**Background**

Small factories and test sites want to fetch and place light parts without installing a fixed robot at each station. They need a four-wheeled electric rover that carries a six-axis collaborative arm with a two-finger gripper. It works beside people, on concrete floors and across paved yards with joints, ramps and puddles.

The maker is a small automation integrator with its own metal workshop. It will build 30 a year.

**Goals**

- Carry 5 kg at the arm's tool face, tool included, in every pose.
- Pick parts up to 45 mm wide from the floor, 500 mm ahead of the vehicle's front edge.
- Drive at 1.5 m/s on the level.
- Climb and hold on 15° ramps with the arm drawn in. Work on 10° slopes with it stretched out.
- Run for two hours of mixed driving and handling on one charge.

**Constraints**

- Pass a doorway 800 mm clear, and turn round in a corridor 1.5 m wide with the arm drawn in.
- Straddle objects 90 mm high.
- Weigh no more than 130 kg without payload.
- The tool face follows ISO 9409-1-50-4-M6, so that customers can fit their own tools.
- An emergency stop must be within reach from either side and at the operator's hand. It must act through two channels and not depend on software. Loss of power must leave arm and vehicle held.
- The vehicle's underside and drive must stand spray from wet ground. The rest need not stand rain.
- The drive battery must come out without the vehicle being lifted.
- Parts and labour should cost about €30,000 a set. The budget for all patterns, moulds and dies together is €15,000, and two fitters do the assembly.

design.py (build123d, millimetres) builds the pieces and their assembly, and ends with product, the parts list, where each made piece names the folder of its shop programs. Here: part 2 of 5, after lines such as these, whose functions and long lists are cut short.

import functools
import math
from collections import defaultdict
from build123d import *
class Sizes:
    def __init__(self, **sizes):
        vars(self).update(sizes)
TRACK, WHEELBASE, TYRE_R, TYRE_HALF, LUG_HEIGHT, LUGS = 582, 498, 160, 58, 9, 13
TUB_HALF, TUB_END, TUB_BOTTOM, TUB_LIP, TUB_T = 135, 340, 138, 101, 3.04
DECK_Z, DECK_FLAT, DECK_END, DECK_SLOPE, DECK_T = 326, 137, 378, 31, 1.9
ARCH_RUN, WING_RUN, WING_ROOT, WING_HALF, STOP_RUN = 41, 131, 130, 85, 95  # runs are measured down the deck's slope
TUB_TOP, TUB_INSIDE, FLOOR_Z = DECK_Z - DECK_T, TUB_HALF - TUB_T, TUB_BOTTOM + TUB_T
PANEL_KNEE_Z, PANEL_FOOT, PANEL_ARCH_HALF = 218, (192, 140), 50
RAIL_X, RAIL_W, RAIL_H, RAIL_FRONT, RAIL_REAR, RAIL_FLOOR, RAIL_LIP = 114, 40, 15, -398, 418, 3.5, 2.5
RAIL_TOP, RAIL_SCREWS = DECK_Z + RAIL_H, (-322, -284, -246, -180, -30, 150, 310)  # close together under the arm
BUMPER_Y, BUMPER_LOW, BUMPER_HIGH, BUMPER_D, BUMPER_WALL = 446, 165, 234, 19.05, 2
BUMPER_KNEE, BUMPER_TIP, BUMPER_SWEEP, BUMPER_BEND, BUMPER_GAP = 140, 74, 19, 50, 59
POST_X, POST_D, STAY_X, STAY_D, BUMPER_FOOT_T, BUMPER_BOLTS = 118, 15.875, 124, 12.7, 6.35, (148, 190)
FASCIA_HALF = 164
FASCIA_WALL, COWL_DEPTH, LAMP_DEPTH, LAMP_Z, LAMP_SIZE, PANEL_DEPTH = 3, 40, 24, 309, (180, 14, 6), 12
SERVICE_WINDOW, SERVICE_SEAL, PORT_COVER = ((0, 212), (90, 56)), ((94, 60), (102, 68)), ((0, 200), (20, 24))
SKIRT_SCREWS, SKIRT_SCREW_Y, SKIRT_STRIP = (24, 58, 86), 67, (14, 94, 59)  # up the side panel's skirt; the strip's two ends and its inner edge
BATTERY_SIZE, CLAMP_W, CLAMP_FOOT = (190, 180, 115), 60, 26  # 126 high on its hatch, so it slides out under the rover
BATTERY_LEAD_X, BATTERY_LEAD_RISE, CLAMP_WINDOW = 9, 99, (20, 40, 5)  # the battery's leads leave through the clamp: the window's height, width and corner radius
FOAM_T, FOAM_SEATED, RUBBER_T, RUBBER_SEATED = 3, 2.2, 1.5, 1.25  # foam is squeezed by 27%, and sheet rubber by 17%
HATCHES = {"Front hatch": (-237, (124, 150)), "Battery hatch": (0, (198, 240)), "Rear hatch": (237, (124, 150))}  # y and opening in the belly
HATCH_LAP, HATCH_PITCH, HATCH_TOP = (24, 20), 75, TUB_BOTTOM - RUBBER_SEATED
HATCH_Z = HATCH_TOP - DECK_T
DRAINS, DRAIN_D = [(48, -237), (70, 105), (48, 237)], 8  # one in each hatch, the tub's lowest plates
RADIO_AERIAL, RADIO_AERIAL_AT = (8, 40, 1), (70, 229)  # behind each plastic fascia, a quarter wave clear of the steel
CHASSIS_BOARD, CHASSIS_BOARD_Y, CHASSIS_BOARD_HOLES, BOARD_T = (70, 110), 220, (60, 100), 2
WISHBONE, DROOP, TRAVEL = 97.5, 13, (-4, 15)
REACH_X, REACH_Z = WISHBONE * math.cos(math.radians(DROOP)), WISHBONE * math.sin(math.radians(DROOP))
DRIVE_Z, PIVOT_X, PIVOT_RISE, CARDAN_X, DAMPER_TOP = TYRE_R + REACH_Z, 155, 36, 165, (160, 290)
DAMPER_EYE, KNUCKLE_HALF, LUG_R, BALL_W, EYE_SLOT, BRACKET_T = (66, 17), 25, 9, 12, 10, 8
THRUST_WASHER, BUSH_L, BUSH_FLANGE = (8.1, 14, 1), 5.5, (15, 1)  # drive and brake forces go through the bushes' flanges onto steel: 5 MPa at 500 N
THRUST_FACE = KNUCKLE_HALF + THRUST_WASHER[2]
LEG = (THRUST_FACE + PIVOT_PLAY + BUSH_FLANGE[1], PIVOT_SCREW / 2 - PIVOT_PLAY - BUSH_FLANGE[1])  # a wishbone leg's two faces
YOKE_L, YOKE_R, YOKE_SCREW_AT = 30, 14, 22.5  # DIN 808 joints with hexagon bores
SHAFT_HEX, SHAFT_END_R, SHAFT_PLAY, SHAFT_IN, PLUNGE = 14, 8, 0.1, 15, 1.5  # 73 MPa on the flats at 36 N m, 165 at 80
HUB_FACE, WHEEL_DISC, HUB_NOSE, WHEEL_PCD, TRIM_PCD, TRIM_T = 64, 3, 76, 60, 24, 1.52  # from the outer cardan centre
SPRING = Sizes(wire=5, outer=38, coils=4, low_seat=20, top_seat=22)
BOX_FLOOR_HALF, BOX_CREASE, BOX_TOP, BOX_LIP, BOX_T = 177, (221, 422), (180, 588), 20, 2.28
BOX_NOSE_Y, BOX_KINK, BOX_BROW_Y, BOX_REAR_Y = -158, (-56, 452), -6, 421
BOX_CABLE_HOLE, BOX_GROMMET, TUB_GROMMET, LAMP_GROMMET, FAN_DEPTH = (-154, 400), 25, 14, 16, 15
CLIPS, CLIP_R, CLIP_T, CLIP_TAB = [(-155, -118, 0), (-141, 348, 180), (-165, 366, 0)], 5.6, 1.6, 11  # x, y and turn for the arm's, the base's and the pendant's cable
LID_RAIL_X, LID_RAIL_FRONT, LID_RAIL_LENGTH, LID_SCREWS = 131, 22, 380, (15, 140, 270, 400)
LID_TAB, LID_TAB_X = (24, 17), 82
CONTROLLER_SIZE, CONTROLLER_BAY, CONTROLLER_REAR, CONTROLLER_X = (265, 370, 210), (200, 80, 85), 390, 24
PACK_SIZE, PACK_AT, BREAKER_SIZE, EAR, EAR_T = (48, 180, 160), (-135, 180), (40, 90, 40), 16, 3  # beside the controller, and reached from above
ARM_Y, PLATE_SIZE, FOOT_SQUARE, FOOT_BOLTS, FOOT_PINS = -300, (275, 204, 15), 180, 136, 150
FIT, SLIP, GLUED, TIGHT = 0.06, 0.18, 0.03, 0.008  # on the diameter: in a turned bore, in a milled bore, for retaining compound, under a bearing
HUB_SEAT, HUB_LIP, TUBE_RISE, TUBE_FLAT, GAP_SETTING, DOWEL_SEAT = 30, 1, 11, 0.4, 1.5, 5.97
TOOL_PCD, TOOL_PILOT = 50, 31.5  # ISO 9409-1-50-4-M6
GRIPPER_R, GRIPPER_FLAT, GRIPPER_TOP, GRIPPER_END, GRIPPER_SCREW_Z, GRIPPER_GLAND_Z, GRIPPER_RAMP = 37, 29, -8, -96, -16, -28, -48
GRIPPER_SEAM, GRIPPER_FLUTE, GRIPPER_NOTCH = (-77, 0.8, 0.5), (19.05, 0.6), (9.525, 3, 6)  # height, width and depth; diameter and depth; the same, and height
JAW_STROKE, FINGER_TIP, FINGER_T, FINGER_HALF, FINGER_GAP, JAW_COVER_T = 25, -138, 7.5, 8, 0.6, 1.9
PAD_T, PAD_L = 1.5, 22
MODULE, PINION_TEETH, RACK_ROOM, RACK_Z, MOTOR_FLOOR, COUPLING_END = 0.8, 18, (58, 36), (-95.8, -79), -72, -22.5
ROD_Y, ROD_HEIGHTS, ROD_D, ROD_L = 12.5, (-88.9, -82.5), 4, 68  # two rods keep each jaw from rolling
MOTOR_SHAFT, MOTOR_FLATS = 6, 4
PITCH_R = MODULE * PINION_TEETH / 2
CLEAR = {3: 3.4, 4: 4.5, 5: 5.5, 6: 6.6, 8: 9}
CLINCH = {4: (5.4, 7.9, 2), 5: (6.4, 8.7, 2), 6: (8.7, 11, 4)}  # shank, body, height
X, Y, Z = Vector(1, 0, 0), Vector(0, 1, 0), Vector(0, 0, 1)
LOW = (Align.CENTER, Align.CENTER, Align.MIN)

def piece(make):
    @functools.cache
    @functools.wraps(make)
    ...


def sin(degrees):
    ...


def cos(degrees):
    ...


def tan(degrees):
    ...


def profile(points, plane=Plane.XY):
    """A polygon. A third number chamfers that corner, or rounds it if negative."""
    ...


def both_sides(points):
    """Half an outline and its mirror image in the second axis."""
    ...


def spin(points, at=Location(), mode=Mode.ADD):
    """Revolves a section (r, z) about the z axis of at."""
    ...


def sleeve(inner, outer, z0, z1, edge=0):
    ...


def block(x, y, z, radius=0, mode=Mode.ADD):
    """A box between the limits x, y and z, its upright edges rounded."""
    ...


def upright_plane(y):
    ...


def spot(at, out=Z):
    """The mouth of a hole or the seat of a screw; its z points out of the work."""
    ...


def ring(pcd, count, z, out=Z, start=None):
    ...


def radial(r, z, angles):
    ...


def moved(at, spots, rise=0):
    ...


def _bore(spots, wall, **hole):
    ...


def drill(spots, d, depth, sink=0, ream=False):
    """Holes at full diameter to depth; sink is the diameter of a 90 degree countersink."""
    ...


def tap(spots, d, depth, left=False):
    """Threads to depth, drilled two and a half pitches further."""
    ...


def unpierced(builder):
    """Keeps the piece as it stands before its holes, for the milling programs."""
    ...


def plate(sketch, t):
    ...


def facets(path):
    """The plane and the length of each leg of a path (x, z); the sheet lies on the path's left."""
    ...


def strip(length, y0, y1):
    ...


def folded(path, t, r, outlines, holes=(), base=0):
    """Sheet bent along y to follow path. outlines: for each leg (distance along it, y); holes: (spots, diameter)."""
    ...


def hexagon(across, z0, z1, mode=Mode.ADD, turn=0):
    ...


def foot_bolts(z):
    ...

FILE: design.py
# ======== Gripper
def gripper_screws(r):
    return radial(r, GRIPPER_SCREW_Z, (77, 103, 257, 283))


def cover_screws(z):
    return [spot((x, y, z), -Z) for x in (-13, 13) for y in (-23.5, 23.5)]


GRIPPER_GLAND, GRIPPER_BORE = spot((GRIPPER_R, 0, GRIPPER_GLAND_Z), X), 33
RACK_RUN = (-RACK_ROOM[0] / 2, RACK_ROOM[0] / 2 - JAW_STROKE)
FINGER_TOP = GRIPPER_END - JAW_COVER_T - 0.6
FINGER_SCREWS = [spot((x, ROD_Y, FINGER_TOP - 6), -Z) for x in (-JAW_STROKE + 4, -JAW_STROKE + 13)]


@piece
def make_gripper_coupling():
    r, pilot = GRIPPER_BORE - FIT / 2, TOOL_PILOT / 2 - FIT / 2
    with BuildPart() as coupling:
        spin([(10, 4), (pilot, 4, 0.5), (pilot, 0), (GRIPPER_R, 0, 0.8), (GRIPPER_R, GRIPPER_TOP, 0.3), (r, GRIPPER_TOP), (r, COUPLING_END, 0.5), (17, COUPLING_END, 0.5), (17, -4), (10, -4)])
        drill(ring(TOOL_PCD, 4, COUPLING_END, -Z), CLEAR[6], 23)
        drill(ring(TOOL_PCD, 1, 0, Z, 180), DOWEL_SEAT, 6, ream=True)
        tap(gripper_screws(r), 3, 7.5)
    return coupling.part


@piece
def make_gripper_body():
    r, (room_x, room_y) = GRIPPER_R, (v / 2 for v in RACK_ROOM)
    with BuildPart() as body:
        spin([(0, MOTOR_FLOOR), (25, MOTOR_FLOOR), (25, -36), (GRIPPER_BORE, -36), (GRIPPER_BORE, GRIPPER_TOP, 0.4), (r, GRIPPER_TOP, 0.3), (r, GRIPPER_END, 0.6), (0, GRIPPER_END)])
        spin(sleeve(r - GRIPPER_SEAM[2], r + 1, GRIPPER_SEAM[0], GRIPPER_SEAM[0] + GRIPPER_SEAM[1]), mode=Mode.SUBTRACT)
        for side in (-1, 1):
            spin(sleeve(0, GRIPPER_FLUTE[0] / 2, GRIPPER_END, GRIPPER_RAMP), Pos(side * (r + GRIPPER_FLUTE[0] / 2 - GRIPPER_FLUTE[1]), 0, 0), Mode.SUBTRACT)
            spin(sleeve(0, GRIPPER_NOTCH[0] / 2, GRIPPER_END, GRIPPER_END + GRIPPER_NOTCH[2]), Pos(side * (r + GRIPPER_NOTCH[0] / 2 - GRIPPER_NOTCH[1]), 0, 0), Mode.SUBTRACT)
            extrude(profile([(side * GRIPPER_FLAT, GRIPPER_END), (side * GRIPPER_FLAT, GRIPPER_RAMP), (side * (r + 1), GRIPPER_RAMP + r + 1 - GRIPPER_FLAT), (side * (r + 1), GRIPPER_END)], Plane.YZ), r, both=True, mode=Mode.SUBTRACT)
        block((-room_x, room_x), (-room_y, room_y), (GRIPPER_END, RACK_Z[1] + 0.2), 5, Mode.SUBTRACT)
        tap(cover_screws(GRIPPER_END), 3, 7.5)
        drill(ring(22, 2, RACK_Z[1] + 0.2, -Z, 0), CLEAR[3], 8, sink=7)
        drill([spot((0, 0, RACK_Z[1] + 0.2), -Z)], 10, 7.5)
        drill([spot((side * 35.5, y, z), side * X) for y in (-ROD_Y, ROD_Y) for z in ROD_HEIGHTS for side in (-1, 1)], ROD_D + GLUED, 37.5 - room_x, ream=True)
        drill(gripper_screws(r), CLEAR[3], 4.5, sink=6.9)
        tap([GRIPPER_GLAND], 8, 7)
    return body.part


@piece
def make_gripper_motor():
    """From the floor up: planetary gear, flat motor, and brake with encoder and driver."""
    z = MOTOR_FLOOR
    with BuildPart() as motor:
        spin([(3.05, z), (21, z), (21, z + 24), (21.5, z + 24), (21.5, z + 43, 1), (15.5, z + 43), (15.5, z + 66, 1), (0, z + 66), (0, z + 10), (3.05, z + 10)])
        tap(ring(22, 2, z, -Z, 0), 3, 7)
    return motor.part


@piece
def make_gripper_motor_shaft():
    with BuildPart() as shaft:
        spin(sleeve(0, MOTOR_SHAFT / 2, RACK_Z[0] + 2, MOTOR_FLOOR + 9.9))
        for side in (-1, 1):
            block((side * MOTOR_FLATS / 2, side * 4), (-4, 4), (RACK_Z[0], RACK_Z[1]), mode=Mode.SUBTRACT)
    return shaft.part


def gear_outline():
    """Involute teeth at 20 degrees, one of them on +x."""
    base, tip, root = PITCH_R * cos(20), PITCH_R + MODULE, PITCH_R - 1.25 * MODULE
    involute = lambda r: math.degrees(math.sqrt(max(r * r / base ** 2 - 1, 0)) - math.acos(min(base / r, 1)))
    half = lambda r: 90 / PINION_TEETH - math.degrees(0.02 / PITCH_R) + involute(PITCH_R) - involute(r)
    at = lambda r, a: (r * cos(a), r * sin(a))
    with BuildSketch() as sketch:
        with BuildLine():
            for a in (360 * k / PINION_TEETH for k in range(PINION_TEETH)):
                for side in (-1, 1):
                    Line(at(root, a + side * half(base)), at(base, a + side * half(base)))
                    ThreePointArc(*[at(r, a + side * half(r)) for r in (base, PITCH_R + 0.1, tip)])
                ThreePointArc(at(tip, a - half(tip)), at(tip, a), at(tip, a + half(tip)))
                ThreePointArc(at(root, a + half(base)), at(root, a + 180 / PINION_TEETH), at(root, a + 360 / PINION_TEETH - half(base)))
        make_face()
    return sketch.sketch


PINION_Z, PINION_BORE, PINION_FLATS = (RACK_Z[0] + 2, RACK_Z[1] - 2), MOTOR_SHAFT + GLUED, MOTOR_FLATS + SHAFT_PLAY


@piece
def make_pinion():
    with BuildPart() as pinion:
        extrude(gear_outline().moved(Pos(0, 0, PINION_Z[0])), PINION_Z[1] - PINION_Z[0])
        with BuildSketch(Plane.XY.offset(PINION_Z[0])):
            Circle(PINION_BORE / 2)
            Rectangle(PINION_FLATS, 8, mode=Mode.INTERSECT)
        extrude(amount=20, mode=Mode.SUBTRACT)
    return pinion.part


RACK_GAPS = [math.pi * MODULE * k for k in range(-11, 2)]


@piece
def make_rack():
    (x0, x1), back, wide = RACK_RUN, RACK_ROOM[1] / 2 - 0.3, math.pi * MODULE / 4 + 0.02
    with BuildPart() as rack:
        extrude(profile([(x0, PITCH_R - MODULE), (x1, PITCH_R - MODULE), (x1, back, -5), (x0, back, -5)], Plane.XY.offset(RACK_Z[0])), RACK_Z[1] - RACK_Z[0], dir=Z)
        block((-JAW_STROKE, -JAW_STROKE + 17), (ROD_Y - 3.5, ROD_Y + 3.5), (FINGER_TOP, RACK_Z[0]), 1)
        unpierced(rack)
        for x in RACK_GAPS:
            gap = [(x + side * (wide - rise * tan(20)), PITCH_R + rise) for side, rise in ((-1, -MODULE), (1, -MODULE), (1, 1.25 * MODULE), (-1, 1.25 * MODULE))]
            extrude(profile(gap, Plane.XY.offset(RACK_Z[0])), 20, dir=Z, mode=Mode.SUBTRACT)
        drill([spot((x0, ROD_Y, z), -X) for z in ROD_HEIGHTS], ROD_D + 0.03, x1 - x0 + 1, ream=True)
        tap(moved(Location(), FINGER_SCREWS, -6), 3, 4.8)
    return rack.part


@piece
def make_finger():
    """Its base passes the other finger's blade with FINGER_GAP to spare."""
    inner, outer, side = -JAW_STROKE - PAD_T, -JAW_STROKE - PAD_T - FINGER_T, FINGER_HALF + FINGER_GAP
    with BuildPart() as finger:
        block((outer, 18 - JAW_STROKE), (side, ROD_Y + 4.5), (FINGER_TOP - 6, FINGER_TOP))
        extrude(profile([(outer, FINGER_TOP), (inner, FINGER_TOP), (inner, FINGER_TIP, -1), (inner - 4, FINGER_TIP, -2), (outer, FINGER_TIP + 14, -10)], upright_plane(side)), side + FINGER_HALF, dir=-Y)
        unpierced(finger)
        drill(FINGER_SCREWS, CLEAR[3], 6.5)
    return finger.part


@piece
def make_finger_pad():
    with BuildPart() as pad:
        with BuildSketch(mode=Mode.PRIVATE) as sketch:
            RectangleRounded(PAD_L, 2 * FINGER_HALF - 1, 2)
        plate(sketch.sketch, PAD_T)
    return pad.part


@piece
def make_jaw_cover():
    with BuildPart() as cover:
        with BuildSketch(mode=Mode.PRIVATE) as sketch:
            Circle(GRIPPER_R - 0.6)
            Rectangle(80, 2 * GRIPPER_FLAT, mode=Mode.INTERSECT)
            with PolarLocations(GRIPPER_R + GRIPPER_NOTCH[0] / 2 - GRIPPER_NOTCH[1], 2):
                Circle(GRIPPER_NOTCH[0] / 2, mode=Mode.SUBTRACT)
            with Locations((-4, ROD_Y), (4, -ROD_Y)):
                RectangleRounded(17 + JAW_STROKE + 1.5, 8, 1, mode=Mode.SUBTRACT)
            with Locations(*[s.position for s in cover_screws(0)]):
                Circle(CLEAR[3] / 2, mode=Mode.SUBTRACT)
        plate(sketch.sketch, JAW_COVER_T)
    return cover.part


# ======== Chassis
SIDES = (-1, 1)
AXLES = (-WHEELBASE / 2, WHEELBASE / 2)
SLOPE = Location(Plane(origin=(DECK_FLAT, 0, DECK_Z), x_dir=(cos(DECK_SLOPE), 0, -sin(DECK_SLOPE)), z_dir=(sin(DECK_SLOPE), 0, cos(DECK_SLOPE))))
HALF_TURNS = (Location(), Rot(0, 0, 180))
END = Location(Plane(origin=(0, -TUB_END, 0), x_dir=X, z_dir=-Y))  # the front bulkhead's outer face: x across, y up, z forward
CORNERS = [turn * Pos(0, y, 0) for turn in HALF_TURNS for y in AXLES]
GEARBOX_SCREWS = [spot((TUB_HALF + BRACKET_T, y, DRIVE_Z + z), X) for y in (-17, 17) for z in (-17, 17)]
BRACKET_SCREW = spot((TUB_HALF + BRACKET_T, 0, 250), X)
DRIVER_SCREWS = [spot((TUB_HALF, y, 262), X) for y in (-208, -104, 104, 208)]
FRAME_SCREWS = [spot((TUB_INSIDE, y, z), -X) for y in (-55, 55) for z in (222, 280)]
WING_CABLE = spot((TUB_HALF, 0, 250), X)
CLAMP_SCREWS = [spot((x, side * (BATTERY_SIZE[1] / 2 + 17), HATCH_Z), -Z) for x in (-16, 16) for side in SIDES]
BOARD_POSTS = [spot((i * CHASSIS_BOARD_HOLES[0] / 2, CHASSIS_BOARD_Y + k * CHASSIS_BOARD_HOLES[1] / 2, HATCH_TOP)) for i in SIDES for k in SIDES]
FLOOR_UNITS = {"Contactor": (-194, (50, 56, 58)), "Fuse holder": (-268, (64, 80, 40)), "Radio receiver": (294, (44, 30, 16))}  # y and size
LAMP_HOLE, SERVICE_HOLES = (0, 300), [(24, 226), (24, 198)]
FASCIA_LOW, FASCIA_HIGH = [(x, 149) for x in (-47, 0, 47)], [(x, 284) for x in (-92, 92)]


def every(places, spots, rise=0):
    return [s for at in places for s in moved(at, spots, rise)]


def unit_screws(y, size):
    return [spot((0, y + side * (size[1] / 2 - 7), HATCH_Z), -Z) for side in SIDES]


def rail_screws(z):
    return [spot((side * RAIL_X, y, z)) for side in SIDES for y in RAIL_SCREWS]


def hatch_screws(name, z):
    middle, (width, length) = HATCHES[name]
    rows, columns = math.ceil((length - 20) / HATCH_PITCH), math.ceil(width / HATCH_PITCH)
    sides = [((width + HATCH_LAP[0]) / 2, (length - 20) * (k / rows - 0.5)) for k in range(rows + 1)]
    ends = [(width * ((k + 0.5) / columns - 0.5), (length + HATCH_LAP[1]) / 2) for k in range(columns)]
    return [spot((side * x, middle + side * y, z), -Z) for side in SIDES for x, y in sides + ends]


@piece
def make_tub():
    path = [(-TUB_LIP, TUB_TOP), (-TUB_HALF, TUB_TOP), (-TUB_HALF, TUB_BOTTOM), (TUB_HALF, TUB_BOTTOM), (TUB_HALF, TUB_TOP), (TUB_LIP, TUB_TOP)]
    end = TUB_END - TUB_T
    holes = [(rail_screws(TUB_TOP), CLINCH[4][0]), (every(CORNERS, [spot((TUB_HALF, 0, DRIVE_Z), X)]), 36.4), (every(CORNERS, GEARBOX_SCREWS), CLEAR[5]),
             (every(CORNERS, [BRACKET_SCREW]), CLINCH[5][0]), (every(HALF_TURNS, DRIVER_SCREWS), CLEAR[4]), (every(HALF_TURNS, FRAME_SCREWS), CLEAR[5]),
             (every(HALF_TURNS, [WING_CABLE]), TUB_GROMMET), ([s for name in HATCHES for s in hatch_screws(name, TUB_BOTTOM)], CLINCH[5][0])]
    legs = [strip(length, -end, end) for _, length in facets(path)]
    with BuildSketch() as belly:
        add(profile(legs[2]))
        for middle, opening in HATCHES.values():
            with Locations((TUB_HALF, middle)):
                RectangleRounded(*opening, 6, mode=Mode.SUBTRACT)
    with BuildPart() as tub:
        folded(path, TUB_T, 3, [*legs[:2], belly.sketch, *legs[3:]], holes, base=2)
    return tub.part


@piece
def make_hatch(name):
    """A belly plate that carries the battery, the fuses or the board, and lets a hand into the tub."""
    middle, (width, length) = HATCHES[name]
    holes = [(hatch_screws(name, 0) + CLAMP_SCREWS, CLEAR[5]), (BOARD_POSTS, CLEAR[3]), ([s for unit in FLOOR_UNITS.values() for s in unit_screws(*unit)], CLEAR[4]),
             ([spot((x, y, 0)) for x, y in DRAINS], DRAIN_D)]
    with BuildPart() as hatch:
        with BuildSketch(mode=Mode.PRIVATE) as sketch:
            RectangleRounded(width + 2 * HATCH_LAP[0], length + 2 * HATCH_LAP[1], 8)
            for spots, d in holes:
                if points := [(s.position.X, s.position.Y - middle) for s in spots if abs(s.position.Y - middle) < length / 2 + HATCH_LAP[1]]:
                    with Locations(*points):
                        Circle(d / 2, mode=Mode.SUBTRACT)
        plate(sketch.sketch, DECK_T)
    return hatch.part


@piece
def make_hatch_gasket(name):
    middle, (width, length) = HATCHES[name]
    with BuildPart() as gasket:
        with BuildSketch(mode=Mode.PRIVATE) as sketch:
            RectangleRounded(width + 2 * HATCH_LAP[0] - 4, length + 2 * HATCH_LAP[1] - 4, 6)
            RectangleRounded(width + 8, length + 4, 6, mode=Mode.SUBTRACT)
            with Locations(*[(s.position.X, s.position.Y - middle) for s in hatch_screws(name, 0)]):
                Circle(CLEAR[5] / 2, mode=Mode.SUBTRACT)
        plate(sketch.sketch, RUBBER_T)
    return gasket.part


def bumper_bolts(z):
    return [spot((side * STAY_X, height, z)) for side in SIDES for height in BUMPER_BOLTS]


@piece
def make_bulkhead():
    with BuildPart() as bulkhead:
        with BuildSketch(mode=Mode.PRIVATE) as sketch:
            add(profile(both_sides([(TUB_HALF, TUB_BOTTOM, -6), (TUB_HALF, TUB_TOP, -6)])))
            for points, d in (([s.position for s in bumper_bolts(0)], CLINCH[6][0]), (FASCIA_LOW, CLINCH[4][0]), (FASCIA_HIGH, CLEAR[4]), ([LAMP_HOLE], LAMP_GROMMET)):
                with Locations(*points):
                    Circle(d / 2, mode=Mode.SUBTRACT)
            with Locations(SERVICE_WINDOW[0]):
                RectangleRounded(*SERVICE_WINDOW[1], 8, mode=Mode.SUBTRACT)  # behind the fascia's panel, and sealed against it
        plate(sketch.sketch, TUB_T)
    return bulkhead.part


STOP_AT = SLOPE * Pos(STOP_RUN, 0, 0)


@piece
def make_deck():
    tip = (SLOPE * Pos(WING_RUN, 0, 0)).position
    path = [(tip.X, tip.Z), (DECK_FLAT, DECK_Z), (-DECK_FLAT, DECK_Z), (-tip.X, tip.Z)]
    half = [(0, DECK_END), (ARCH_RUN, DECK_END, -3), (ARCH_RUN, WING_ROOT, -4), (WING_RUN, WING_HALF, -4)]
    wing = [*half, *[(s, -y, *r) for s, y, *r in reversed(half)]]
    with BuildPart() as deck:
        folded(path, DECK_T, 2, [[(WING_RUN - s, *rest) for s, *rest in wing], strip(2 * DECK_FLAT, -DECK_END, DECK_END), wing],
               [(rail_screws(DECK_Z), CLEAR[4]), (every(HALF_TURNS, [STOP_AT]), 22.5)], base=1)
    return deck.part


def side_panel_path():
    top, inner = ((SLOPE * Pos(run, 0, -DECK_T)).position for run in (WING_RUN + 4, 26))
    return [PANEL_FOOT, (top.X, PANEL_KNEE_Z), (top.X, top.Z), (inner.X, inner.Z)]


def skirt():
    """The outer face of a side panel's lowest leg: x runs up it, and z into the rover."""
    return facets(side_panel_path())[0][0].location


def skirt_screws(sides=SIDES):
    return moved(skirt(), [spot((s, side * SKIRT_SCREW_Y, 0), -Z) for side in sides for s in SKIRT_SCREWS])


@piece
def make_side_panel():
    path, half = side_panel_path(), WING_HALF + 7
    (_, slant), (_, side), (_, lip) = facets(path)
    arch, root = 0.74 * slant, WING_RUN + 4 - ARCH_RUN - 8
    lower = [(0, PANEL_ARCH_HALF + 8), (arch, PANEL_ARCH_HALF, -5)]
    upper = [(0, half), (10, half), (root, WING_ROOT + 8, -4), (root, 218, -3), (lip, 218)]
    flip = lambda points: [(s, -y, *r) for s, y, *r in reversed(points)]
    with BuildPart() as panel:
        folded(path, DECK_T, 2, [[(0, half), *lower, *flip(lower), (0, -half), (slant, -half), (slant, half)], strip(side, -half, half), [*upper, *flip(upper)]],
               [([STOP_AT], 22.5), (skirt_screws(), CLEAR[4])], base=1)
    return panel.part


@piece
def make_skirt_strip():
    """Welded to a cheek of the wing frame, it takes a side panel's screws."""
    low, high, inner = SKIRT_STRIP
    with BuildPart() as nut_strip:
        with BuildSketch(mode=Mode.PRIVATE) as sketch:
            add(profile([(low, inner, -3), (high, inner, -3), (high, WING_HALF - DECK_T), (low, WING_HALF - DECK_T)]))
            with Locations(*[(s, SKIRT_SCREW_Y) for s in SKIRT_SCREWS]):
                Circle(CLINCH[4][0] / 2, mode=Mode.SUBTRACT)
        plate(sketch.sketch, DECK_T)
    return nut_strip.part


WING_FRAME = Location(Plane(origin=(0, 0, 0), x_dir=Y, z_dir=X))  # the frame's x runs along the rover, its y up, its z outward


@piece
def make_wing_frame():
    """The two cheeks behind a side panel, joined by a web that is screwed to the tub."""
    (foot, _), (knee, _), (lip, _) = facets(side_panel_path())
    inside = [p.offset(DECK_T) for p in (foot, knee, lip)]
    on = lambda plane, z: plane.origin.X + (z - plane.origin.Z) * plane.x_dir.X / plane.x_dir.Z
    wall, corner = inside[1].origin.X, inside[0].origin + inside[0].x_dir * ((inside[1].origin.X - inside[0].origin.X) / inside[0].x_dir.X)
    roof = lambda x: inside[2].origin.Z + (x - inside[2].origin.X) * inside[2].x_dir.Z / inside[2].x_dir.X
    low, web, depth = PANEL_FOOT[1] + 3, (206, 296), wall - TUB_HALF
    cheek = [(0, web[0]), (8, web[0]), (8, low), (on(inside[0], low) - TUB_HALF, low), (depth, corner.Z, -2.5), (depth, roof(wall), -2.5), (on(inside[2], web[1]) - TUB_HALF, web[1]), (0, web[1])]
    path = [(-WING_HALF, wall), (-WING_HALF, TUB_HALF), (WING_HALF, TUB_HALF), (WING_HALF, wall)]
    back = WING_FRAME.inverse()
    with BuildPart() as frame:
        folded(path, DECK_T, 2, [[(depth - s, *rest) for s, *rest in cheek], strip(2 * WING_HALF, *web), cheek],
               [(moved(back, FRAME_SCREWS), CLINCH[5][0]), (moved(back, [WING_CABLE]), TUB_GROMMET)], base=1)
    return frame.part


@piece
def make_battery_tray():
    half = BATTERY_SIZE[0] / 2 + 0.7 + DECK_T
    path = [(-half, 25), (-half, 0), (half, 0), (half, 25)]
    with BuildPart() as tray:
        folded(path, DECK_T, 2, [strip(length, -60, 60) for _, length in facets(path)], base=1)
    return tray.part


@piece
def make_battery_clamp():
    half, top = BATTERY_SIZE[1] / 2 + 0.7, BATTERY_SIZE[2] + DECK_T + FOAM_SEATED
    path = [(-half - CLAMP_FOOT, 0), (-half, 0), (-half, top), (30 - half, top)]
    foot, leg, lip = (strip(length, -CLAMP_W / 2, CLAMP_W / 2) for _, length in facets(path))
    with BuildSketch() as upright:
        add(profile(leg))
        with Locations((BATTERY_LEAD_RISE, 0)):
            RectangleRounded(*CLAMP_WINDOW, mode=Mode.SUBTRACT)
    with BuildPart() as clamp:
        folded(path, DECK_T, 2, [foot, upright.sketch, lip],
               [(moved((Pos(0, 0, HATCH_TOP) * Rot(0, 0, 90)).inverse(), CLAMP_SCREWS), CLINCH[5][0])], base=1)
    return clamp.part


@piece
def make_battery_pad():
    with BuildPart() as pad:
        block((4 - CLAMP_W / 2, CLAMP_W / 2 - 4), (-11, 11), (-FOAM_T, 0), 2)
    return pad.part


@piece
def make_unit(size, taps=(), d=4, radius=3):
    """A bought box that stands on z = 0 and is screwed on from behind."""
    with BuildPart() as unit:
        block((-size[0] / 2, size[0] / 2), (-size[1] / 2, size[1] / 2), (0, size[2]), radius)
        chamfer(unit.edges().group_by(Axis.Z)[-1] + unit.edges().group_by(Axis.Z)[0], 1.5)
        if taps:
            tap([spot((x, y, 0), -Z) for x, y in taps], d, 8)
    return unit.part


def make_floor_unit(name):
    y, size = FLOOR_UNITS[name]
    return make_unit(size, tuple((0, s.position.Y - y) for s in unit_screws(y, size)))


@piece
def make_chassis_board():
    with BuildPart() as board:
        with BuildSketch():
            RectangleRounded(*CHASSIS_BOARD, 3)
            with GridLocations(*CHASSIS_BOARD_HOLES, 2, 2):
                Circle(1.6, mode=Mode.SUBTRACT)
        extrude(amount=BOARD_T)
    return board.part


def rail_section():
    w, h = RAIL_W / 2, RAIL_H
    outline = [(w, 0, -1.2), (w, h, -1.2), (4.1, h, -0.5), (4.1, h - RAIL_LIP), (8.5, h - RAIL_LIP, -0.5), (8.5, 7.5, -0.5), (4.4, RAIL_FLOOR, -0.5)]
    with BuildSketch() as section:
        add(profile(both_sides(outline)))
        with Locations((-14.2, h / 2), (14.2, h / 2)):
            RectangleRounded(7, 10.6, 1.5, mode=Mode.SUBTRACT)
    return section.sketch


@piece
def make_rail(length, screws):
    with BuildPart() as rail:
        extrude(rail_section().moved(Plane.XZ.location), length, dir=Y)
        drill([spot((0, y, RAIL_FLOOR)) for y in screws], CLEAR[4], RAIL_FLOOR + 0.5)
    return rail.part


@piece
def make_rail_cap():
    with BuildPart() as cap:
        block((-RAIL_W / 2, RAIL_W / 2), (0, RAIL_H), (0, 3), 1.5)
        for x in (-14.2, 14.2):
            block((x - 3.7, x + 3.7), (RAIL_H / 2 - 5.5, RAIL_H / 2 + 5.5), (-6, 0), 1.7)
    return cap.part


@piece
def make_slot_nut():
    with BuildPart() as nut:
        block((-7.5, 7.5), (-9, 9), (-RAIL_LIP - 4.7, -RAIL_LIP))
        block((-3.9, 3.9), (-9, 9), (-RAIL_LIP, -0.6))
        tap([spot((0, 0, -0.6))], 6, 6.6)
    return nut.part


PLATE_SCREWS = [(side * RAIL_X, y) for side in SIDES for y in (-86, -50, 86)]
PLATE_SINK = 2.5
PLATE_POCKET, FOOT_SEAL, FOOT_SEAL_GROOVE = (55, 4), (168, 2.5), (3.175, 1.95)  # the plate shuts the foot, and squeezes its O-ring by 22%


@piece
def make_adapter_plate():
    x, y, t = PLATE_SIZE
    with BuildPart() as adapter:
        block((-x / 2, x / 2), (-y / 2, y / 2), (0, t), 4)
        with Locations(*[(a, b, t - PLATE_SINK) for a, b in PLATE_SCREWS]):
            Cylinder(6, t, align=LOW, mode=Mode.SUBTRACT)
        spin(sleeve(0, PLATE_POCKET[0], PLATE_POCKET[1], t), mode=Mode.SUBTRACT)
        unpierced(adapter)
        r, (width, depth) = sum(FOOT_SEAL) / 2, FOOT_SEAL_GROOVE
        spin(sleeve(r - width / 2, r + width / 2, t - depth, t), mode=Mode.SUBTRACT)
        drill([spot((a, b, t - PLATE_SINK)) for a, b in PLATE_SCREWS], CLEAR[6], t - 2)
        tap(foot_bolts(t), 8, t + 2.5)
        drill(ring(FOOT_PINS, 2, t, Z, 0), DOWEL_SEAT, t + 1.5, ream=True)
    return adapter.part


def level(points, z):
    return profile(both_sides(points), Plane.XY.offset(z))


LAMP_RIBS = [7 * k for k in range(-9, 10)]
MASK = [(205, 112, 97, 24), (274, 131, 112, 36)]  # height, half width at the back and at the front, depth

def fascia_skin(wall, panel_half):
    """The lamp cowl, the name boss and the mask beneath, in the bulkhead's frame. With a wall: the room behind them."""
    w, top, z0 = wall, TUB_TOP - 0.6 - wall, -bool(wall)
    mask = lambda y, half, front, depth: profile(both_sides([(half - w, z0), (half - w, 0.3 * depth), (front - w, depth - w)]), Plane(origin=(0, y, 0), x_dir=X, z_dir=-Y))
    with BuildPart() as skin:
        loft([level([(TUB_HALF - w, top), (FASCIA_HALF - 1.4 * w, 305 - w / 2), (FASCIA_HALF - 1.4 * w, 292 + w / 2), (134 - w, 258 + w), (100, 252 + w)], z0),
              level([(TUB_HALF - w, top), (FASCIA_HALF - 1.4 * w, 305 - w / 2), (FASCIA_HALF - 1.4 * w, 296 + w / 2), (124 - w, 268 + w), (100, 268 + w)], COWL_DEPTH - w)], ruled=True)
        loft([mask(TUB_BOTTOM + 2 + w, 112, 86, 11), *[mask(*row) for row in MASK]], ruled=True)
        if not wall:
            loft([level([(76, 285), (106, 271), (62, 249)], 30), level([(62, 283), (64, 270), (58, 254)], 50)], ruled=True)
            for side in SIDES:
                rib = [(side * (panel_half + 3), 160), (side * (panel_half + 22), 160), (side * (panel_half + 12), 252), (side * (panel_half + 3), 252)]
                loft([profile(rib, Plane.XY.offset(12)), profile([(x, y + 60 * (y < 200)) for x, y in rib], Plane.XY.offset(35))], ruled=True)
        g = 1.3 * w
        loft([level([(99 + g, 319 + g), (116 + g, 308), (102 + g, 299 - g), (90, 299 - g), (72, 299 - g)], LAMP_DEPTH - w),
              level([(130 + g, 320 + g), (156 + g, 301), (121 + g, 273 - g), (104, 273 - g), (72, 286 - g)], COWL_DEPTH + 0.1)], ruled=True, mode=Mode.SUBTRACT)
        for x in LAMP_RIBS * (not wall):
            extrude(profile([(298, LAMP_DEPTH - 0.2), (300.5, LAMP_DEPTH - 0.2), (288, COWL_DEPTH - 0.5), (285.5, COWL_DEPTH - 0.5)], Plane.YZ.offset(x)), 1.2, both=True)
        block((-panel_half - w, panel_half + w), (182 - w, 242 + w), (PANEL_DEPTH - w, 60), 3, Mode.SUBTRACT)
    return skin.part


def radio_aerial_at():
    """On the inner face of the mask, in the bulkhead's frame."""
    (x, y), ((y0, *_, z0), (y1, *_, z1)) = RADIO_AERIAL_AT, MASK
    return Location(Plane(origin=(x, y, z0 - FASCIA_WALL + (z1 - z0) * (y - y0) / (y1 - y0)), x_dir=-X, z_dir=(0, z1 - z0, y0 - y1)))


@piece
def make_radio_aerial():
    with BuildPart() as aerial:
        Box(*RADIO_AERIAL, align=LOW)
    return aerial.part


LAMP_SCREWS, METER_WINDOW = [(x, LAMP_Z) for x in (-62, 62)], ((-16, 210), (44, 24))
PORT, PORT_SCREWS = (0, 204), [(x, 193) for x in (-6.5, 6.5)]


def seal_frame():
    with BuildSketch(mode=Mode.PRIVATE) as frame:
        with Locations(SERVICE_WINDOW[0]):
            RectangleRounded(*SERVICE_SEAL[1], 10)
            RectangleRounded(*SERVICE_SEAL[0], 6, mode=Mode.SUBTRACT)
    return frame.sketch


@piece
def make_fascia_gasket():
    with BuildPart() as gasket:
        plate(seal_frame(), FOAM_T)
    return gasket.part


@piece
def make_port_cover():
    with BuildPart() as cover:
        with BuildSketch(mode=Mode.PRIVATE) as sketch:
            with Locations(PORT_COVER[0]):
                RectangleRounded(*PORT_COVER[1], 3)
            with Locations(*PORT_SCREWS):
                Circle(CLEAR[3] / 2, mode=Mode.SUBTRACT)
        plate(sketch.sketch, TRIM_T)
    return cover.part


@piece
def make_fascia(rear):
    panel_half = 48 if rear else 11
    with BuildPart() as fascia:
        add(fascia_skin(0, panel_half))
        with BuildPart(mode=Mode.SUBTRACT):
            add(fascia_skin(FASCIA_WALL, panel_half))
            with Locations(*FASCIA_LOW, *FASCIA_HIGH):
                Cylinder(6.5, 80, mode=Mode.SUBTRACT)
            extrude(seal_frame().moved(Pos(0, 0, FOAM_SEATED)), 60, dir=Z, mode=Mode.SUBTRACT)  # the rib that presses the gasket
        with Locations(*[(x, y, 6) for x, y in FASCIA_LOW]):
            Cylinder(4.2, 20, align=LOW, mode=Mode.SUBTRACT)
            Cylinder(CLEAR[4] / 2, 20, mode=Mode.SUBTRACT)
        with Locations(*FASCIA_HIGH):
            Cylinder(2.5, 18, mode=Mode.SUBTRACT)
        with Locations(*[(x, y, LAMP_DEPTH) for x, y in [*LAMP_SCREWS, (0, LAMP_Z)]]):
            Cylinder(2.1, 8, mode=Mode.SUBTRACT)
        if rear:
            for point in SERVICE_HOLES:
                with Locations((*point, PANEL_DEPTH)):
                    Cylinder(8.2, 8, mode=Mode.SUBTRACT)
            with Locations((*METER_WINDOW[0], PANEL_DEPTH)):
                Box(*METER_WINDOW[1], 8, mode=Mode.SUBTRACT)
        else:
            for points, d in (([PORT], 10), (PORT_SCREWS, CLEAR[3])):
                with Locations(*[(x, y, PANEL_DEPTH) for x, y in points]):
                    Cylinder(d / 2, 8, mode=Mode.SUBTRACT)
    return fascia.part


@piece
def make_lamp():
    length, height, depth = LAMP_SIZE
    with BuildPart() as lamp:
        block((-length / 2, length / 2), (-height / 2, height / 2), (0, depth), 3)
        with Locations((-length / 6, 0, depth), (length / 6, 0, depth)):
            Box(2, 2 * height, 3, mode=Mode.SUBTRACT)
        with Locations((0, 0, depth)), GridLocations(length / 3, 0, 3, 1), GridLocations(11, 0, 5, 1):
            Cone(4.5, 3, 1.2, align=LOW)  # the lenses
        _bore([spot((x, 0, 0), -Z) for x, y in LAMP_SCREWS], [(1.5, 0), (1.5, -4.5)], tap=3, tap_depth=4.5)
    return lamp.part


def bumper_line(x0):
    """The centre line of a bumper tube, from x0 round the knee to its tip."""
    tip = (BUMPER_KNEE + BUMPER_TIP * cos(BUMPER_SWEEP), BUMPER_TIP * sin(BUMPER_SWEEP))
    return [(x0, 0), (BUMPER_KNEE, 0), tip] if x0 else [(-tip[0], tip[1]), (-BUMPER_KNEE, 0), (BUMPER_KNEE, 0), tip]


@piece
def make_bumper_tube(x0):
    with BuildPart() as tube:
        with BuildLine() as line:
            FilletPolyline(*bumper_line(x0), radius=BUMPER_BEND)
        with BuildSketch(Plane(origin=line.line @ 0, z_dir=line.line % 0)):
            Circle(BUMPER_D / 2)
            Circle(BUMPER_D / 2 - BUMPER_WALL, mode=Mode.SUBTRACT)
        sweep(path=line.line)
    return tube.part


STAY_LENGTH, POST_LENGTH = BUMPER_Y - TUB_END - BUMPER_FOOT_T, BUMPER_HIGH - BUMPER_LOW


@piece
def make_bumper_strut(d, length, ends):
    """A tube along z, coped round the bumper tube at z = 0 and, with two ends, at z = length."""
    short = math.sqrt(BUMPER_D ** 2 - d ** 2) / 2 + 0.5
    with BuildPart() as strut:
        spin(sleeve(d / 2 - BUMPER_WALL, d / 2, short, length - short * (ends - 1)))
        drill([spot((-10, 0, z), -X) for z in (0, length)[:ends]], BUMPER_D, 20)
    return strut.part


@piece
def make_bumper_foot():
    low, high = BUMPER_BOLTS
    with BuildPart() as foot:
        with BuildSketch(mode=Mode.PRIVATE) as sketch:
            SlotCenterPoint((0, (low + high) / 2), (0, high), 20)
            with Locations((0, low), (0, high)):
                Circle(CLEAR[6] / 2, mode=Mode.SUBTRACT)
        plate(sketch.sketch, BUMPER_FOOT_T)
    return foot.part


@piece
def make_tube_plug():
    with BuildPart() as plug:
        spin([(0, -8), (BUMPER_D / 2 - BUMPER_WALL + 0.25, -8, 0.8), (BUMPER_D / 2 - BUMPER_WALL + 0.25, 0), (BUMPER_D / 2, 0), (BUMPER_D / 2, 2.5, -1.5), (0, 2.5)])
    return plug.part


@piece
def make_panel_part(thread, head, height, depth):
    """A round button or socket that a nut holds in a panel; z = 0 is the panel's face."""
    with BuildPart() as part:
        spin([(0, -depth), (thread / 2, -depth, 0.5), (thread / 2, 0), (head / 2, 0), (head / 2, height, 0.8), (0.36 * head, height), (0.36 * head, height - 1), (0.3 * head, height - 1), (0.3 * head, height), (0, height)])
    return part.part


@piece
def make_stop_button(seat, stem):
    with BuildPart() as button:
        spin([(0, -stem), (11, -stem), (11, seat), (13, seat), (13, seat + 9), (9, seat + 9), (9, seat + 13), (14.5, seat + 13, 1), (14.5, seat + 27, -5), (0, seat + 27)] if stem else
             [(0, 0), (11, 0), (11, 8), (14.5, 8, 1), (14.5, 23, -5), (0, 23)])
    return button.part


@piece
def make_stop_guard():
    with BuildPart() as guard:
        spin([(11.2, 0), (31, 0), (31, 4), (27, 38, -1.5), (23, 38, -1.5), (23, 3), (11.2, 3)])
        extrude(profile(both_sides([(9, 9, -6), (24, 40)]), Plane.YZ), 40, both=True, mode=Mode.SUBTRACT)
        with Locations((0, 0, 27)):
            Cylinder(3, 80, rotation=(90, 0, 0), mode=Mode.SUBTRACT)  # for a padlock
    return guard.part


@piece
def make_meter(window, bezel, depth, keys, panel):
    with BuildPart() as meter:
        block((-window[0] / 2, window[0] / 2), (-window[1] / 2, window[1] / 2), (-depth, 0))
        extrude(profile(both_sides([(window[0] / 2 + 0.5, -panel - 0.1), (window[0] / 2 - 0.2, -panel - 5)]), upright_plane(0)), 4, both=True)  # the barbs
        block((-bezel[0] / 2, bezel[0] / 2), (-bezel[1] / 2, bezel[1] / 2), (0, 3), 2)
        block((-window[0] / 2 + 3, window[0] / 2 - 3 - 3 * keys), (-window[1] / 2 + 3, window[1] / 2 - 3), (2.2, 3), mode=Mode.SUBTRACT)
        if keys:
            with Locations(*[(window[0] / 2 - 5, 8 * (k - 1), 3) for k in range(keys)]):
                Cylinder(2.2, 2)
    return meter.part


# ======== Corner: wheel, suspension and drive
def pivot_spots(x, heights, sides=SIDES):
    return [spot((x, side * KNUCKLE_HALF, z), side * Y) for z in heights for side in sides]


def pivot_holes(x, heights):
    drill(pivot_spots(x, heights, [1]), 8, 2 * KNUCKLE_HALF + 1.5, ream=True)


def drive_flats(z0, z1, turn=0):
    """The waste round the hexagon on a shaft's end that carries the wheel's torque."""
    with BuildPart(mode=Mode.PRIVATE) as waste:
        spin(sleeve(0, YOKE_R, z0, z1))
        hexagon(SHAFT_HEX - SHAFT_PLAY, z0, z1, Mode.SUBTRACT, turn)
    return waste.part


@piece
def make_corner_bracket():
    x0, x1, tip, (top_x, top_z) = TUB_HALF, TUB_HALF + BRACKET_T, PIVOT_X + LUG_R, DAMPER_TOP
    low, high, r = DRIVE_Z - PIVOT_RISE, DRIVE_Z + PIVOT_RISE, LUG_R
    outline = [(x0, low - r), (tip, low - r, -8), (tip, low + r, -8), (x1, low + r + 0.5, -4.9), (x1, high - r - 0.5, -4.9), (tip, high - r, -8), (tip, high + r, -8), (x1, high + r + 4, -6),
               (x1, top_z - r - 8, -6), (top_x + r, top_z - r + 1, -8), (top_x + r, top_z + r - 1, -8), (x0, top_z + r)]
    with BuildPart() as bracket:
        extrude(profile(outline, upright_plane(KNUCKLE_HALF)), 2 * KNUCKLE_HALF, dir=-Y)
        block((x1, 200), (-EYE_SLOT / 2, EYE_SLOT / 2), (260, 320), mode=Mode.SUBTRACT)
        spin(sleeve(0, YOKE_R + 2, 0, 20), spot((x0 - 1, 0, DRIVE_Z), X), Mode.SUBTRACT)
        spin(sleeve(0, 5, -30, 30), spot((x1 + 1, 0, DRIVE_Z), Y), Mode.SUBTRACT)  # the way in for the key of the yoke's set screw
        unpierced(bracket)
        drill(moved(Location(), [*GEARBOX_SCREWS, BRACKET_SCREW]), CLEAR[5], BRACKET_T + 0.5)
        pivot_holes(PIVOT_X, (low, high))
        drill([spot((top_x, KNUCKLE_HALF, top_z), Y)], 8, KNUCKLE_HALF - 4, ream=True)
        tap([spot((top_x, -KNUCKLE_HALF, top_z), -Y)], 6, KNUCKLE_HALF - 4)
    return bracket.part


@piece
def make_wishbone():
    """x runs from the inner pivot to the outer one."""
    (inner, outer), t, (eye_x, eye_z) = LEG, 7, DAMPER_EYE
    half = [(82, inner, -5), (WISHBONE + 8, inner), (WISHBONE + 8, outer, -1), (-8, outer, -1), (-8, inner), (15, inner, -5)]
    with BuildPart() as wishbone:
        extrude(profile([*half, *[(x, -y, *r) for x, y, *r in reversed(half)]], Plane.XY.offset(-t)), 2 * t, dir=Z)
        block((24, 48), (-20, 20), (-t, t), 6, Mode.SUBTRACT)
        for side in SIDES:
            block((eye_x - 8, eye_x + 8), sorted((side * EYE_SLOT / 2, side * KNUCKLE_HALF)), (t, eye_z + 7), 1)
        unpierced(wishbone)
        drill([spot((x, outer, 0), Y) for x in (0, WISHBONE)], 10, 2 * outer + 1, ream=True)
        drill([spot((eye_x, KNUCKLE_HALF, eye_z), Y)], 8, KNUCKLE_HALF - 4, ream=True)
        tap([spot((eye_x, -KNUCKLE_HALF, eye_z), -Y)], 6, KNUCKLE_HALF - 2.5)
    return wishbone.part


@piece
def make_pivot_bush():
    """z = 0 is the back of its flange."""
    flange, t = BUSH_FLANGE
    with BuildPart() as bush:
        spin([(4.01, t - BUSH_L), (5.02, t - BUSH_L, 0.3), (5.02, 0), (flange / 2, 0), (flange / 2, t), (4.01, t, 0.3)])
    return bush.part


WHEEL_BEARING, UPRIGHT_PIVOT = ("3203", 17, 40, 17.5), PIVOT_X - CARDAN_X  # two angular rows, for the side load of a skid turn
BEARING_AT, CIRCLIP_GROOVE = YOKE_L + 2.5, (16.2, 1.1)  # DIN 471, 17 x 1
UPRIGHT_FACE = BEARING_AT + WHEEL_BEARING[3]
RETAINER_SCREWS = [spot((UPRIGHT_FACE, 0, z), X) for z in (-26, 26)]


@piece
def make_upright():
    """The origin is the outer cardan centre, and x is the axle."""
    x, z, r = UPRIGHT_PIVOT, PIVOT_RISE, LUG_R
    half = [(UPRIGHT_FACE, 32, -2), (22, 33, -10), (x + 6, z + r, -10), (x - r, z + r, -8), (x - r, z - r, -8), (13, 23, -6)]
    with BuildPart() as upright:
        extrude(profile([*half, *[(a, -b, c) for a, b, c in reversed(half)]], upright_plane(KNUCKLE_HALF)), 2 * KNUCKLE_HALF, dir=-Y)
        spin([(0, 0), (16, 0), (16, BEARING_AT), ((WHEEL_BEARING[2] + GLUED) / 2, BEARING_AT), ((WHEEL_BEARING[2] + GLUED) / 2, UPRIGHT_FACE), (0, UPRIGHT_FACE)], Rot(0, 90, 0), Mode.SUBTRACT)
        unpierced(upright)
        pivot_holes(x, (-z, z))
        tap(RETAINER_SCREWS, 4, 8.5)
        drill([spot((YOKE_SCREW_AT, -KNUCKLE_HALF, 0), -Y)], 8, KNUCKLE_HALF - 10)  # the way in for the key of the yoke's set screw
    return upright.part


@piece
def make_bearing_retainer():
    with BuildPart() as retainer:
        with BuildSketch(mode=Mode.PRIVATE) as sketch:
            RectangleRounded(63, 46, 14)
            Circle(17, mode=Mode.SUBTRACT)
            with Locations(*[(s.position.Z, 0) for s in RETAINER_SCREWS]):
                Circle(CLEAR[4] / 2, mode=Mode.SUBTRACT)
        plate(sketch.sketch, DECK_T)
    return retainer.part


@piece
def make_axle():
    end, seat, flange, tip = SHAFT_END_R, (WHEEL_BEARING[1] + TIGHT) / 2, HUB_FACE - 9, YOKE_L - SHAFT_IN
    with BuildPart() as axle:
        spin([(0, tip), (end, tip, 0.5), (end, YOKE_L), (seat, YOKE_L, 0.3), (seat, UPRIGHT_FACE), (11, UPRIGHT_FACE), (11, flange, -1), (38, flange, 0.5), (38, HUB_FACE, 0.5),
              (17.9, HUB_FACE), (17.9, HUB_NOSE, 0.8), (0, HUB_NOSE)])
        spin(sleeve(CIRCLIP_GROOVE[0] / 2, seat + 1, BEARING_AT - CIRCLIP_GROOVE[1], BEARING_AT), mode=Mode.SUBTRACT)
        add(drive_flats(tip, YOKE_L), mode=Mode.SUBTRACT)
        tap(ring(WHEEL_PCD, 4, HUB_FACE), 8, 11.5)
        tap(ring(TRIM_PCD, 3, HUB_NOSE, Z, 0), 4, 9)
    return axle.part


@piece
def make_circlip():
    with BuildPart() as clip:
        with BuildSketch():
            with Locations((0, 0.4)):
                Circle(10)
            with Locations((-2.6, -10), (2.6, -10)):
                Circle(2)
                Circle(0.85, mode=Mode.SUBTRACT)
            Circle(CIRCLIP_GROOVE[0] / 2, mode=Mode.SUBTRACT)
            Rectangle(1.4, 14, align=(Align.CENTER, Align.MAX), mode=Mode.SUBTRACT)
        extrude(amount=-1)
    return clip.part


HALF_SHAFT_ENDS = (YOKE_L - SHAFT_IN + PLUNGE, YOKE_L + PLUNGE), (WISHBONE - YOKE_L, WISHBONE - YOKE_L + SHAFT_IN)


@piece
def make_half_shaft():
    """Its inner end is greased, and slides in its yoke by PLUNGE either way."""
    end, ((z0, z1), (z2, z3)) = SHAFT_END_R, HALF_SHAFT_ENDS
    with BuildPart() as shaft:
        spin([(0, z0), (end, z0, 0.5), (end, z1), (9.5, z1, 0.8), (9.5, z2, 0.8), (end, z2), (end, z3, 0.5), (0, z3)])
        for run in HALF_SHAFT_ENDS:
            add(drive_flats(*run), mode=Mode.SUBTRACT)
    return shaft.part


def yoke_screw(r):
    return spot((0, r, YOKE_SCREW_AT), Y)


@piece
def make_yoke():
    """Half a universal joint: the centre at the origin, the hub toward +z, the ears on the x axis."""
    with BuildPart() as yoke:
        spin([(0, -6), (YOKE_R, -6), (YOKE_R, YOKE_L - 4, 0.5), (11, YOKE_L - 4), (11, YOKE_L), (0, YOKE_L)])
        hexagon(SHAFT_HEX, YOKE_L - SHAFT_IN, YOKE_L, Mode.SUBTRACT)
        block((-8, 8), (-20, 20), (-7, 12), mode=Mode.SUBTRACT)
        extrude(profile(both_sides([(6, -5.9, -5.8), (6, 12), (20, 12), (20, YOKE_L)]), Plane.YZ), 20, both=True, mode=Mode.INTERSECT)
        Cylinder(3.03, 40, rotation=(0, 90, 0), mode=Mode.SUBTRACT)
        tap([yoke_screw(YOKE_R)], 5, YOKE_R - SHAFT_HEX / 2)
    return yoke.part


@piece
def make_spider():
    with BuildPart() as spider:
        Sphere(6)
        for turn in ((0, 90, 0), (90, 0, 0)):
            Cylinder(3, 2 * YOKE_R - 1.5, rotation=turn)
            Cylinder(4, 15.9, rotation=turn)
    return spider.part


GEARMOTOR = Sizes(square=64, body=92, motor=60, length=150, brake=(58, 40))


@piece
def make_gearmotor():
    """The origin is the mounting face and z the output; the motor points to +x, and the brake sits on the other end of its shaft."""
    g, half = GEARMOTOR, GEARMOTOR.square / 2
    with BuildPart() as motor:
        block((-half, half), (-half, half), (-g.body, 0), 5)
        spin(sleeve(0, 18, 0, TUB_T - 0.2))
        with BuildSketch(Plane(origin=(half, 0, half - g.body), z_dir=X)):
            RectangleRounded(g.motor, g.motor, 8)
        extrude(amount=g.length - half)
        spin([(0, 0), (g.brake[0] / 2, 0), (g.brake[0] / 2, g.brake[1], 2), (0, g.brake[1])], spot((-half, 0, half - g.body), -X))
        spin(sleeve(0, 8.53, -30, 5), mode=Mode.SUBTRACT)
        tap([spot((s.position.Y, s.position.Z - DRIVE_Z, 0)) for s in GEARBOX_SCREWS], 5, 11)
    return motor.part


@piece
def make_gearmotor_shaft():
    step = CARDAN_X - TUB_INSIDE - YOKE_L
    with BuildPart() as shaft:
        spin([(0, -29.9), (8.5, -29.9), (8.5, step), (SHAFT_END_R, step), (SHAFT_END_R, step + SHAFT_IN, 0.5), (0, step + SHAFT_IN)])
        add(drive_flats(step, step + SHAFT_IN, 30), mode=Mode.SUBTRACT)
    return shaft.part


LINK_D, LINK_END, LINK_Y, ROD_END_L = 11.112, 23.5, THRUST_FACE + BALL_W / 2, 42


@piece
def make_link_rod():
    """A turnbuckle: with both pivots in, a pin in its middle turns it to length."""
    r, z0, z1 = LINK_D / 2, LINK_END, WISHBONE - LINK_END
    with BuildPart() as rod:
        spin([(0, z0), (r, z0, 0.4), (r, z1, 0.4), (0, z1)])
        for mouth, left in ((spot((0, 0, z0), -Z), False), (spot((0, 0, z1)), True)):
            tap([mouth], 8, ROD_END_L - LINK_END + 2.5, left)
        drill([spot((r, 0, WISHBONE / 2), X)], 3, LINK_D + 0.5)
    return rod.part


@piece
def make_rod_end():
    """ISO 12240-4, series K, size 8."""
    with BuildPart() as end:
        spin([(0, 10), (4.4, 10), (4.4, 16), (4, 17), (4, ROD_END_L, 0.6), (0, ROD_END_L)])
        spin([(4, -BALL_W / 2), (5.2, -BALL_W / 2), (6.5, -4.5), (12, -4.5, 1), (12, 4.5, 1), (6.5, 4.5), (5.2, BALL_W / 2), (4, BALL_W / 2)], Rot(90, 0, 0))
    return end.part


def damper_eye(lift=0):
    """The lower eye, with the wishbone raised by lift degrees."""
    a, (x, z) = lift - DROOP, DAMPER_EYE
    return Vector(PIVOT_X + x * cos(a) - z * sin(a), 0, DRIVE_Z + PIVOT_RISE + x * sin(a) + z * cos(a))


def damper_length(lift=0):
    return (Vector(DAMPER_TOP[0], 0, DAMPER_TOP[1]) - damper_eye(lift)).length


DAMPER_L, PISTON = damper_length(), (48, 53)


def eye(z):
    spin(sleeve(4, 8, 0.2 - EYE_SLOT / 2, EYE_SLOT / 2 - 0.2), Pos(0, 0, z) * Rot(90, 0, 0))


@piece
def make_damper_body():
    top, seat = DAMPER_L, DAMPER_L - SPRING.top_seat
    low, high = PISTON[0] - (damper_length(TRAVEL[0]) - top), PISTON[1] + top - damper_length(TRAVEL[1])
    with BuildPart() as body:
        spin([(4.03, low - 6), (11, low - 6, 1), (11, seat), (19.5, seat), (19.5, seat + 4, 0.8), (12, seat + 4), (12, top - 11, 2), (4.5, top - 11), (4.5, top - 6), (0, top - 6),
              (0, high), (8.03, high), (8.03, low), (4.03, low)])
        with Locations((0, 0, seat + 2)), PolarLocations(19.5, 6):
            Box(3, 4, 4, mode=Mode.SUBTRACT)  # the collar's notches for a hook spanner
        for k in range(3):
            z = seat + 4.8 + 1.3 * k
            spin([(11.4, z), (12.2, z - 0.6), (12.2, z + 0.6)], mode=Mode.SUBTRACT)  # the thread that the collar runs on
        eye(top)
    return body.part


@piece
def make_damper_rod():
    seat = SPRING.low_seat
    with BuildPart() as rod:
        spin([(0, 6), (4.5, 6), (4.5, 12), (19.5, seat - 1.5), (19.5, seat), (4, seat), (4, PISTON[0]), (8, PISTON[0]), (8, PISTON[1]), (0, PISTON[1])])
        eye(0)
    return rod.part


SPRING_L = DAMPER_L - SPRING.top_seat - SPRING.low_seat


@piece
def make_spring():
    with BuildPart() as spring:
        with BuildLine() as coil:
            Helix(SPRING_L / (SPRING.coils + 1.5), SPRING_L, (SPRING.outer - SPRING.wire) / 2)
        with BuildSketch(Plane(origin=coil.line @ 0, z_dir=coil.line % 0)):
            Circle(SPRING.wire / 2)
        sweep(path=coil.line, is_frenet=True)
        block((-30, 30), (-30, 30), (0, SPRING_L), mode=Mode.INTERSECT)
    return spring.part


RIM_R, RIM_HALF, SIDEWALL_RIB = 76, 45, (96, 99)
LUG_ROWS = [(-7, -12.5, 0.1, 147), (8, -7, 0.1, 147), (24, -1, 1.6, 145), (40, 5, 4.5, 141), (51, 9, 8, 133), (56.5, 10.5, 14, 127)]  # across, round, below the crown, root


def tyre_body(crown, w, mode=Mode.ADD):
    half = [(RIM_R, RIM_HALF), (RIM_R + 6.5, RIM_HALF), (RIM_R + 9, w - 6, -4), (110, w + 1.2, -50), (crown - 7, w - 6, -13)]
    revolve(profile([*half, (crown + 1.9, 0, -130), *[(r, -z, *c) for r, z, *c in reversed(half)]], Plane.XZ), Axis.Z, mode=mode)


@piece
def make_tyre():
    with BuildPart() as lug:
        for z, angle, drop, root in LUG_ROWS:
            with BuildSketch(Plane.XY.offset(z).rotated((0, 0, angle))):
                Polygon((root, -8), (TYRE_R - drop, -5), (TYRE_R - drop, 5), (root, 8), align=None)
        loft(ruled=True)
    with BuildPart() as tyre:
        tyre_body(TYRE_R - LUG_HEIGHT, TYRE_HALF)
        for side in SIDES:
            spin(sleeve(*SIDEWALL_RIB, side * (TYRE_HALF - 5), side * (TYRE_HALF - 0.8), 0.6))
        with PolarLocations(0, LUGS, 6):
            add(lug.part)
        with PolarLocations(0, LUGS, 6 + 180 / LUGS):
            add(lug.part.mirror(Plane.XY))
        spin([(RIM_R - 1, -38), (90, -46), (124, -48), (144, -20), (144, 20), (124, 48), (90, 46), (RIM_R - 1, 38)], mode=Mode.SUBTRACT)
    return tyre.part


WHEEL_AT = TRACK / 2 - CARDAN_X - REACH_X  # the tyre's middle, from the outer cardan centre


@piece
def make_rim():
    r, w, disc = RIM_R, RIM_HALF, HUB_FACE - WHEEL_AT
    with BuildPart() as rim:
        spin([(r + 6, -w - 2.5), (r + 6, -w), (r, -w), (r, -28), (r - 9, -22), (r - 9, 22), (r, 28), (r, w), (r + 6, w), (r + 6, w + 2.5, -1), (r - 2, w + 2.5, -2), (r - 2, w - 6), (r - 7, w - 8), (r - 8, 29),
              (r - 14, 24, -2), (r - 22, disc + WHEEL_DISC, -3), (18, disc + WHEEL_DISC), (18, disc), (r - 23, disc), (r - 15, 20), (r - 11, 20), (r - 11, -23), (r - 2, -29), (r - 2, -w - 2.5)])
        spin(sleeve(0, 3, 0, 18), spot((r - 11, 0, 26), (-0.15, 0, 1)))  # the valve
        drill(ring(WHEEL_PCD, 4, disc + WHEEL_DISC), CLEAR[8], 4)
    return rim.part


def trim_holes():
    with PolarLocations(TRIM_PCD / 2, 3):
        Circle(CLEAR[4] / 2, mode=Mode.SUBTRACT)


@piece
def make_hub_disc():
    with BuildPart() as disc:
        with BuildSketch(mode=Mode.PRIVATE) as sketch:
            Circle(57)
            with PolarLocations(39, 3, 60):
                SlotOverall(44, 4, rotation=90, mode=Mode.SUBTRACT)
            trim_holes()
        plate(sketch.sketch, TRIM_T)
    return disc.part


@piece
def make_hub_triangle(radius):
    with BuildPart() as triangle:
        with BuildSketch(mode=Mode.PRIVATE) as sketch:
            RegularPolygon(radius, 3)
            fillet(sketch.vertices(), 2)
            trim_holes()
        plate(sketch.sketch, TRIM_T)
    return triangle.part


# ======== Enclosure
BOX_FLOOR, BOX_LID = RAIL_TOP + BOX_T, BOX_TOP[1] + BOX_T
BOX_SIDE = [(BOX_FLOOR_HALF, RAIL_TOP), BOX_CREASE, BOX_TOP]
BOX_FRONT = [(BOX_NOSE_Y, RAIL_TOP), (BOX_NOSE_Y, BOX_CREASE[1]), BOX_KINK, (BOX_BROW_Y, BOX_TOP[1])]
BOX_BOLTS = [spot((side * RAIL_X, y, BOX_FLOOR)) for side in SIDES for y in (8, 397)]
BOX_BACK = Location(Plane(origin=(0, BOX_REAR_Y, 0), x_dir=-X, z_dir=Y))  # the rear wall's outer face: y up, z backward
BOX_FACE = Location(Plane(origin=(0, 0, 0), x_dir=Y, z_dir=Z))  # the front panel's x runs along the rover
BOX_UNITS = {  # middle, size and the taps in its base
    "Controller": ((CONTROLLER_X, CONTROLLER_REAR - CONTROLLER_SIZE[1] / 2), CONTROLLER_SIZE, tuple((x - CONTROLLER_X, y) for x in (-70, 70) for y in (-160, 160))),
    "Controller bay": ((0, CONTROLLER_REAR - CONTROLLER_SIZE[1] - CONTROLLER_BAY[1] / 2 - 0.5), CONTROLLER_BAY, ((-70, 0), (70, 0)))}
PACK = Pos(*PACK_AT, BOX_FLOOR)
BREAKER = PACK * Pos(0, 0, PACK_SIZE[2])
LID_TABS = [Pos(side * LID_TAB_X, y, BOX_TOP[1] - BOX_T) for y in (BOX_BROW_Y + 2.2 + LID_TAB[1] / 2, BOX_REAR_Y - BOX_T - LID_TAB[1] / 2) for side in SIDES]
LID_RAIL_SCREWS = (40, LID_RAIL_LENGTH - 40)


def clip_places():
    return [Pos(x, y, BOX_FLOOR) * Rot(0, 0, turn) for x, y, turn in CLIPS]


def clip_screws():
    return every(clip_places(), [spot((CLIP_TAB, 0, -BOX_T), -Z)])


@piece
def make_cable_clip():
    with BuildPart() as clip:
        block((0, CLIP_TAB + 5), (-6, 6), (0, CLIP_T))
        spin(sleeve(CLIP_R - CLIP_T, CLIP_R, -6, 6), Pos(0, 0, CLIP_R) * Rot(90, 0, 0))
        drill([spot((CLIP_TAB, 0, CLIP_T))], CLEAR[4], 2)
    return clip.part


def box_unit_screws():
    return [spot((a + x, b + y, RAIL_TOP), -Z) for (a, b), size, taps in BOX_UNITS.values() for x, y in taps]


def ear_screws(size, x, z=EAR_T):
    return [spot((x, side * (size[1] + EAR) / 2, z)) for side in SIDES]


def pack_screws(z=EAR_T):
    return ear_screws(PACK_SIZE, -6, z)


def eared_case(size, screws, d):
    x, y, z = size
    block((-x / 2, x / 2), (-y / 2 - EAR, y / 2 + EAR), (0, EAR_T), 3)
    block((-x / 2, x / 2), (-y / 2, y / 2), (EAR_T, z), 3)
    drill(screws, CLEAR[d], EAR_T + 0.5)
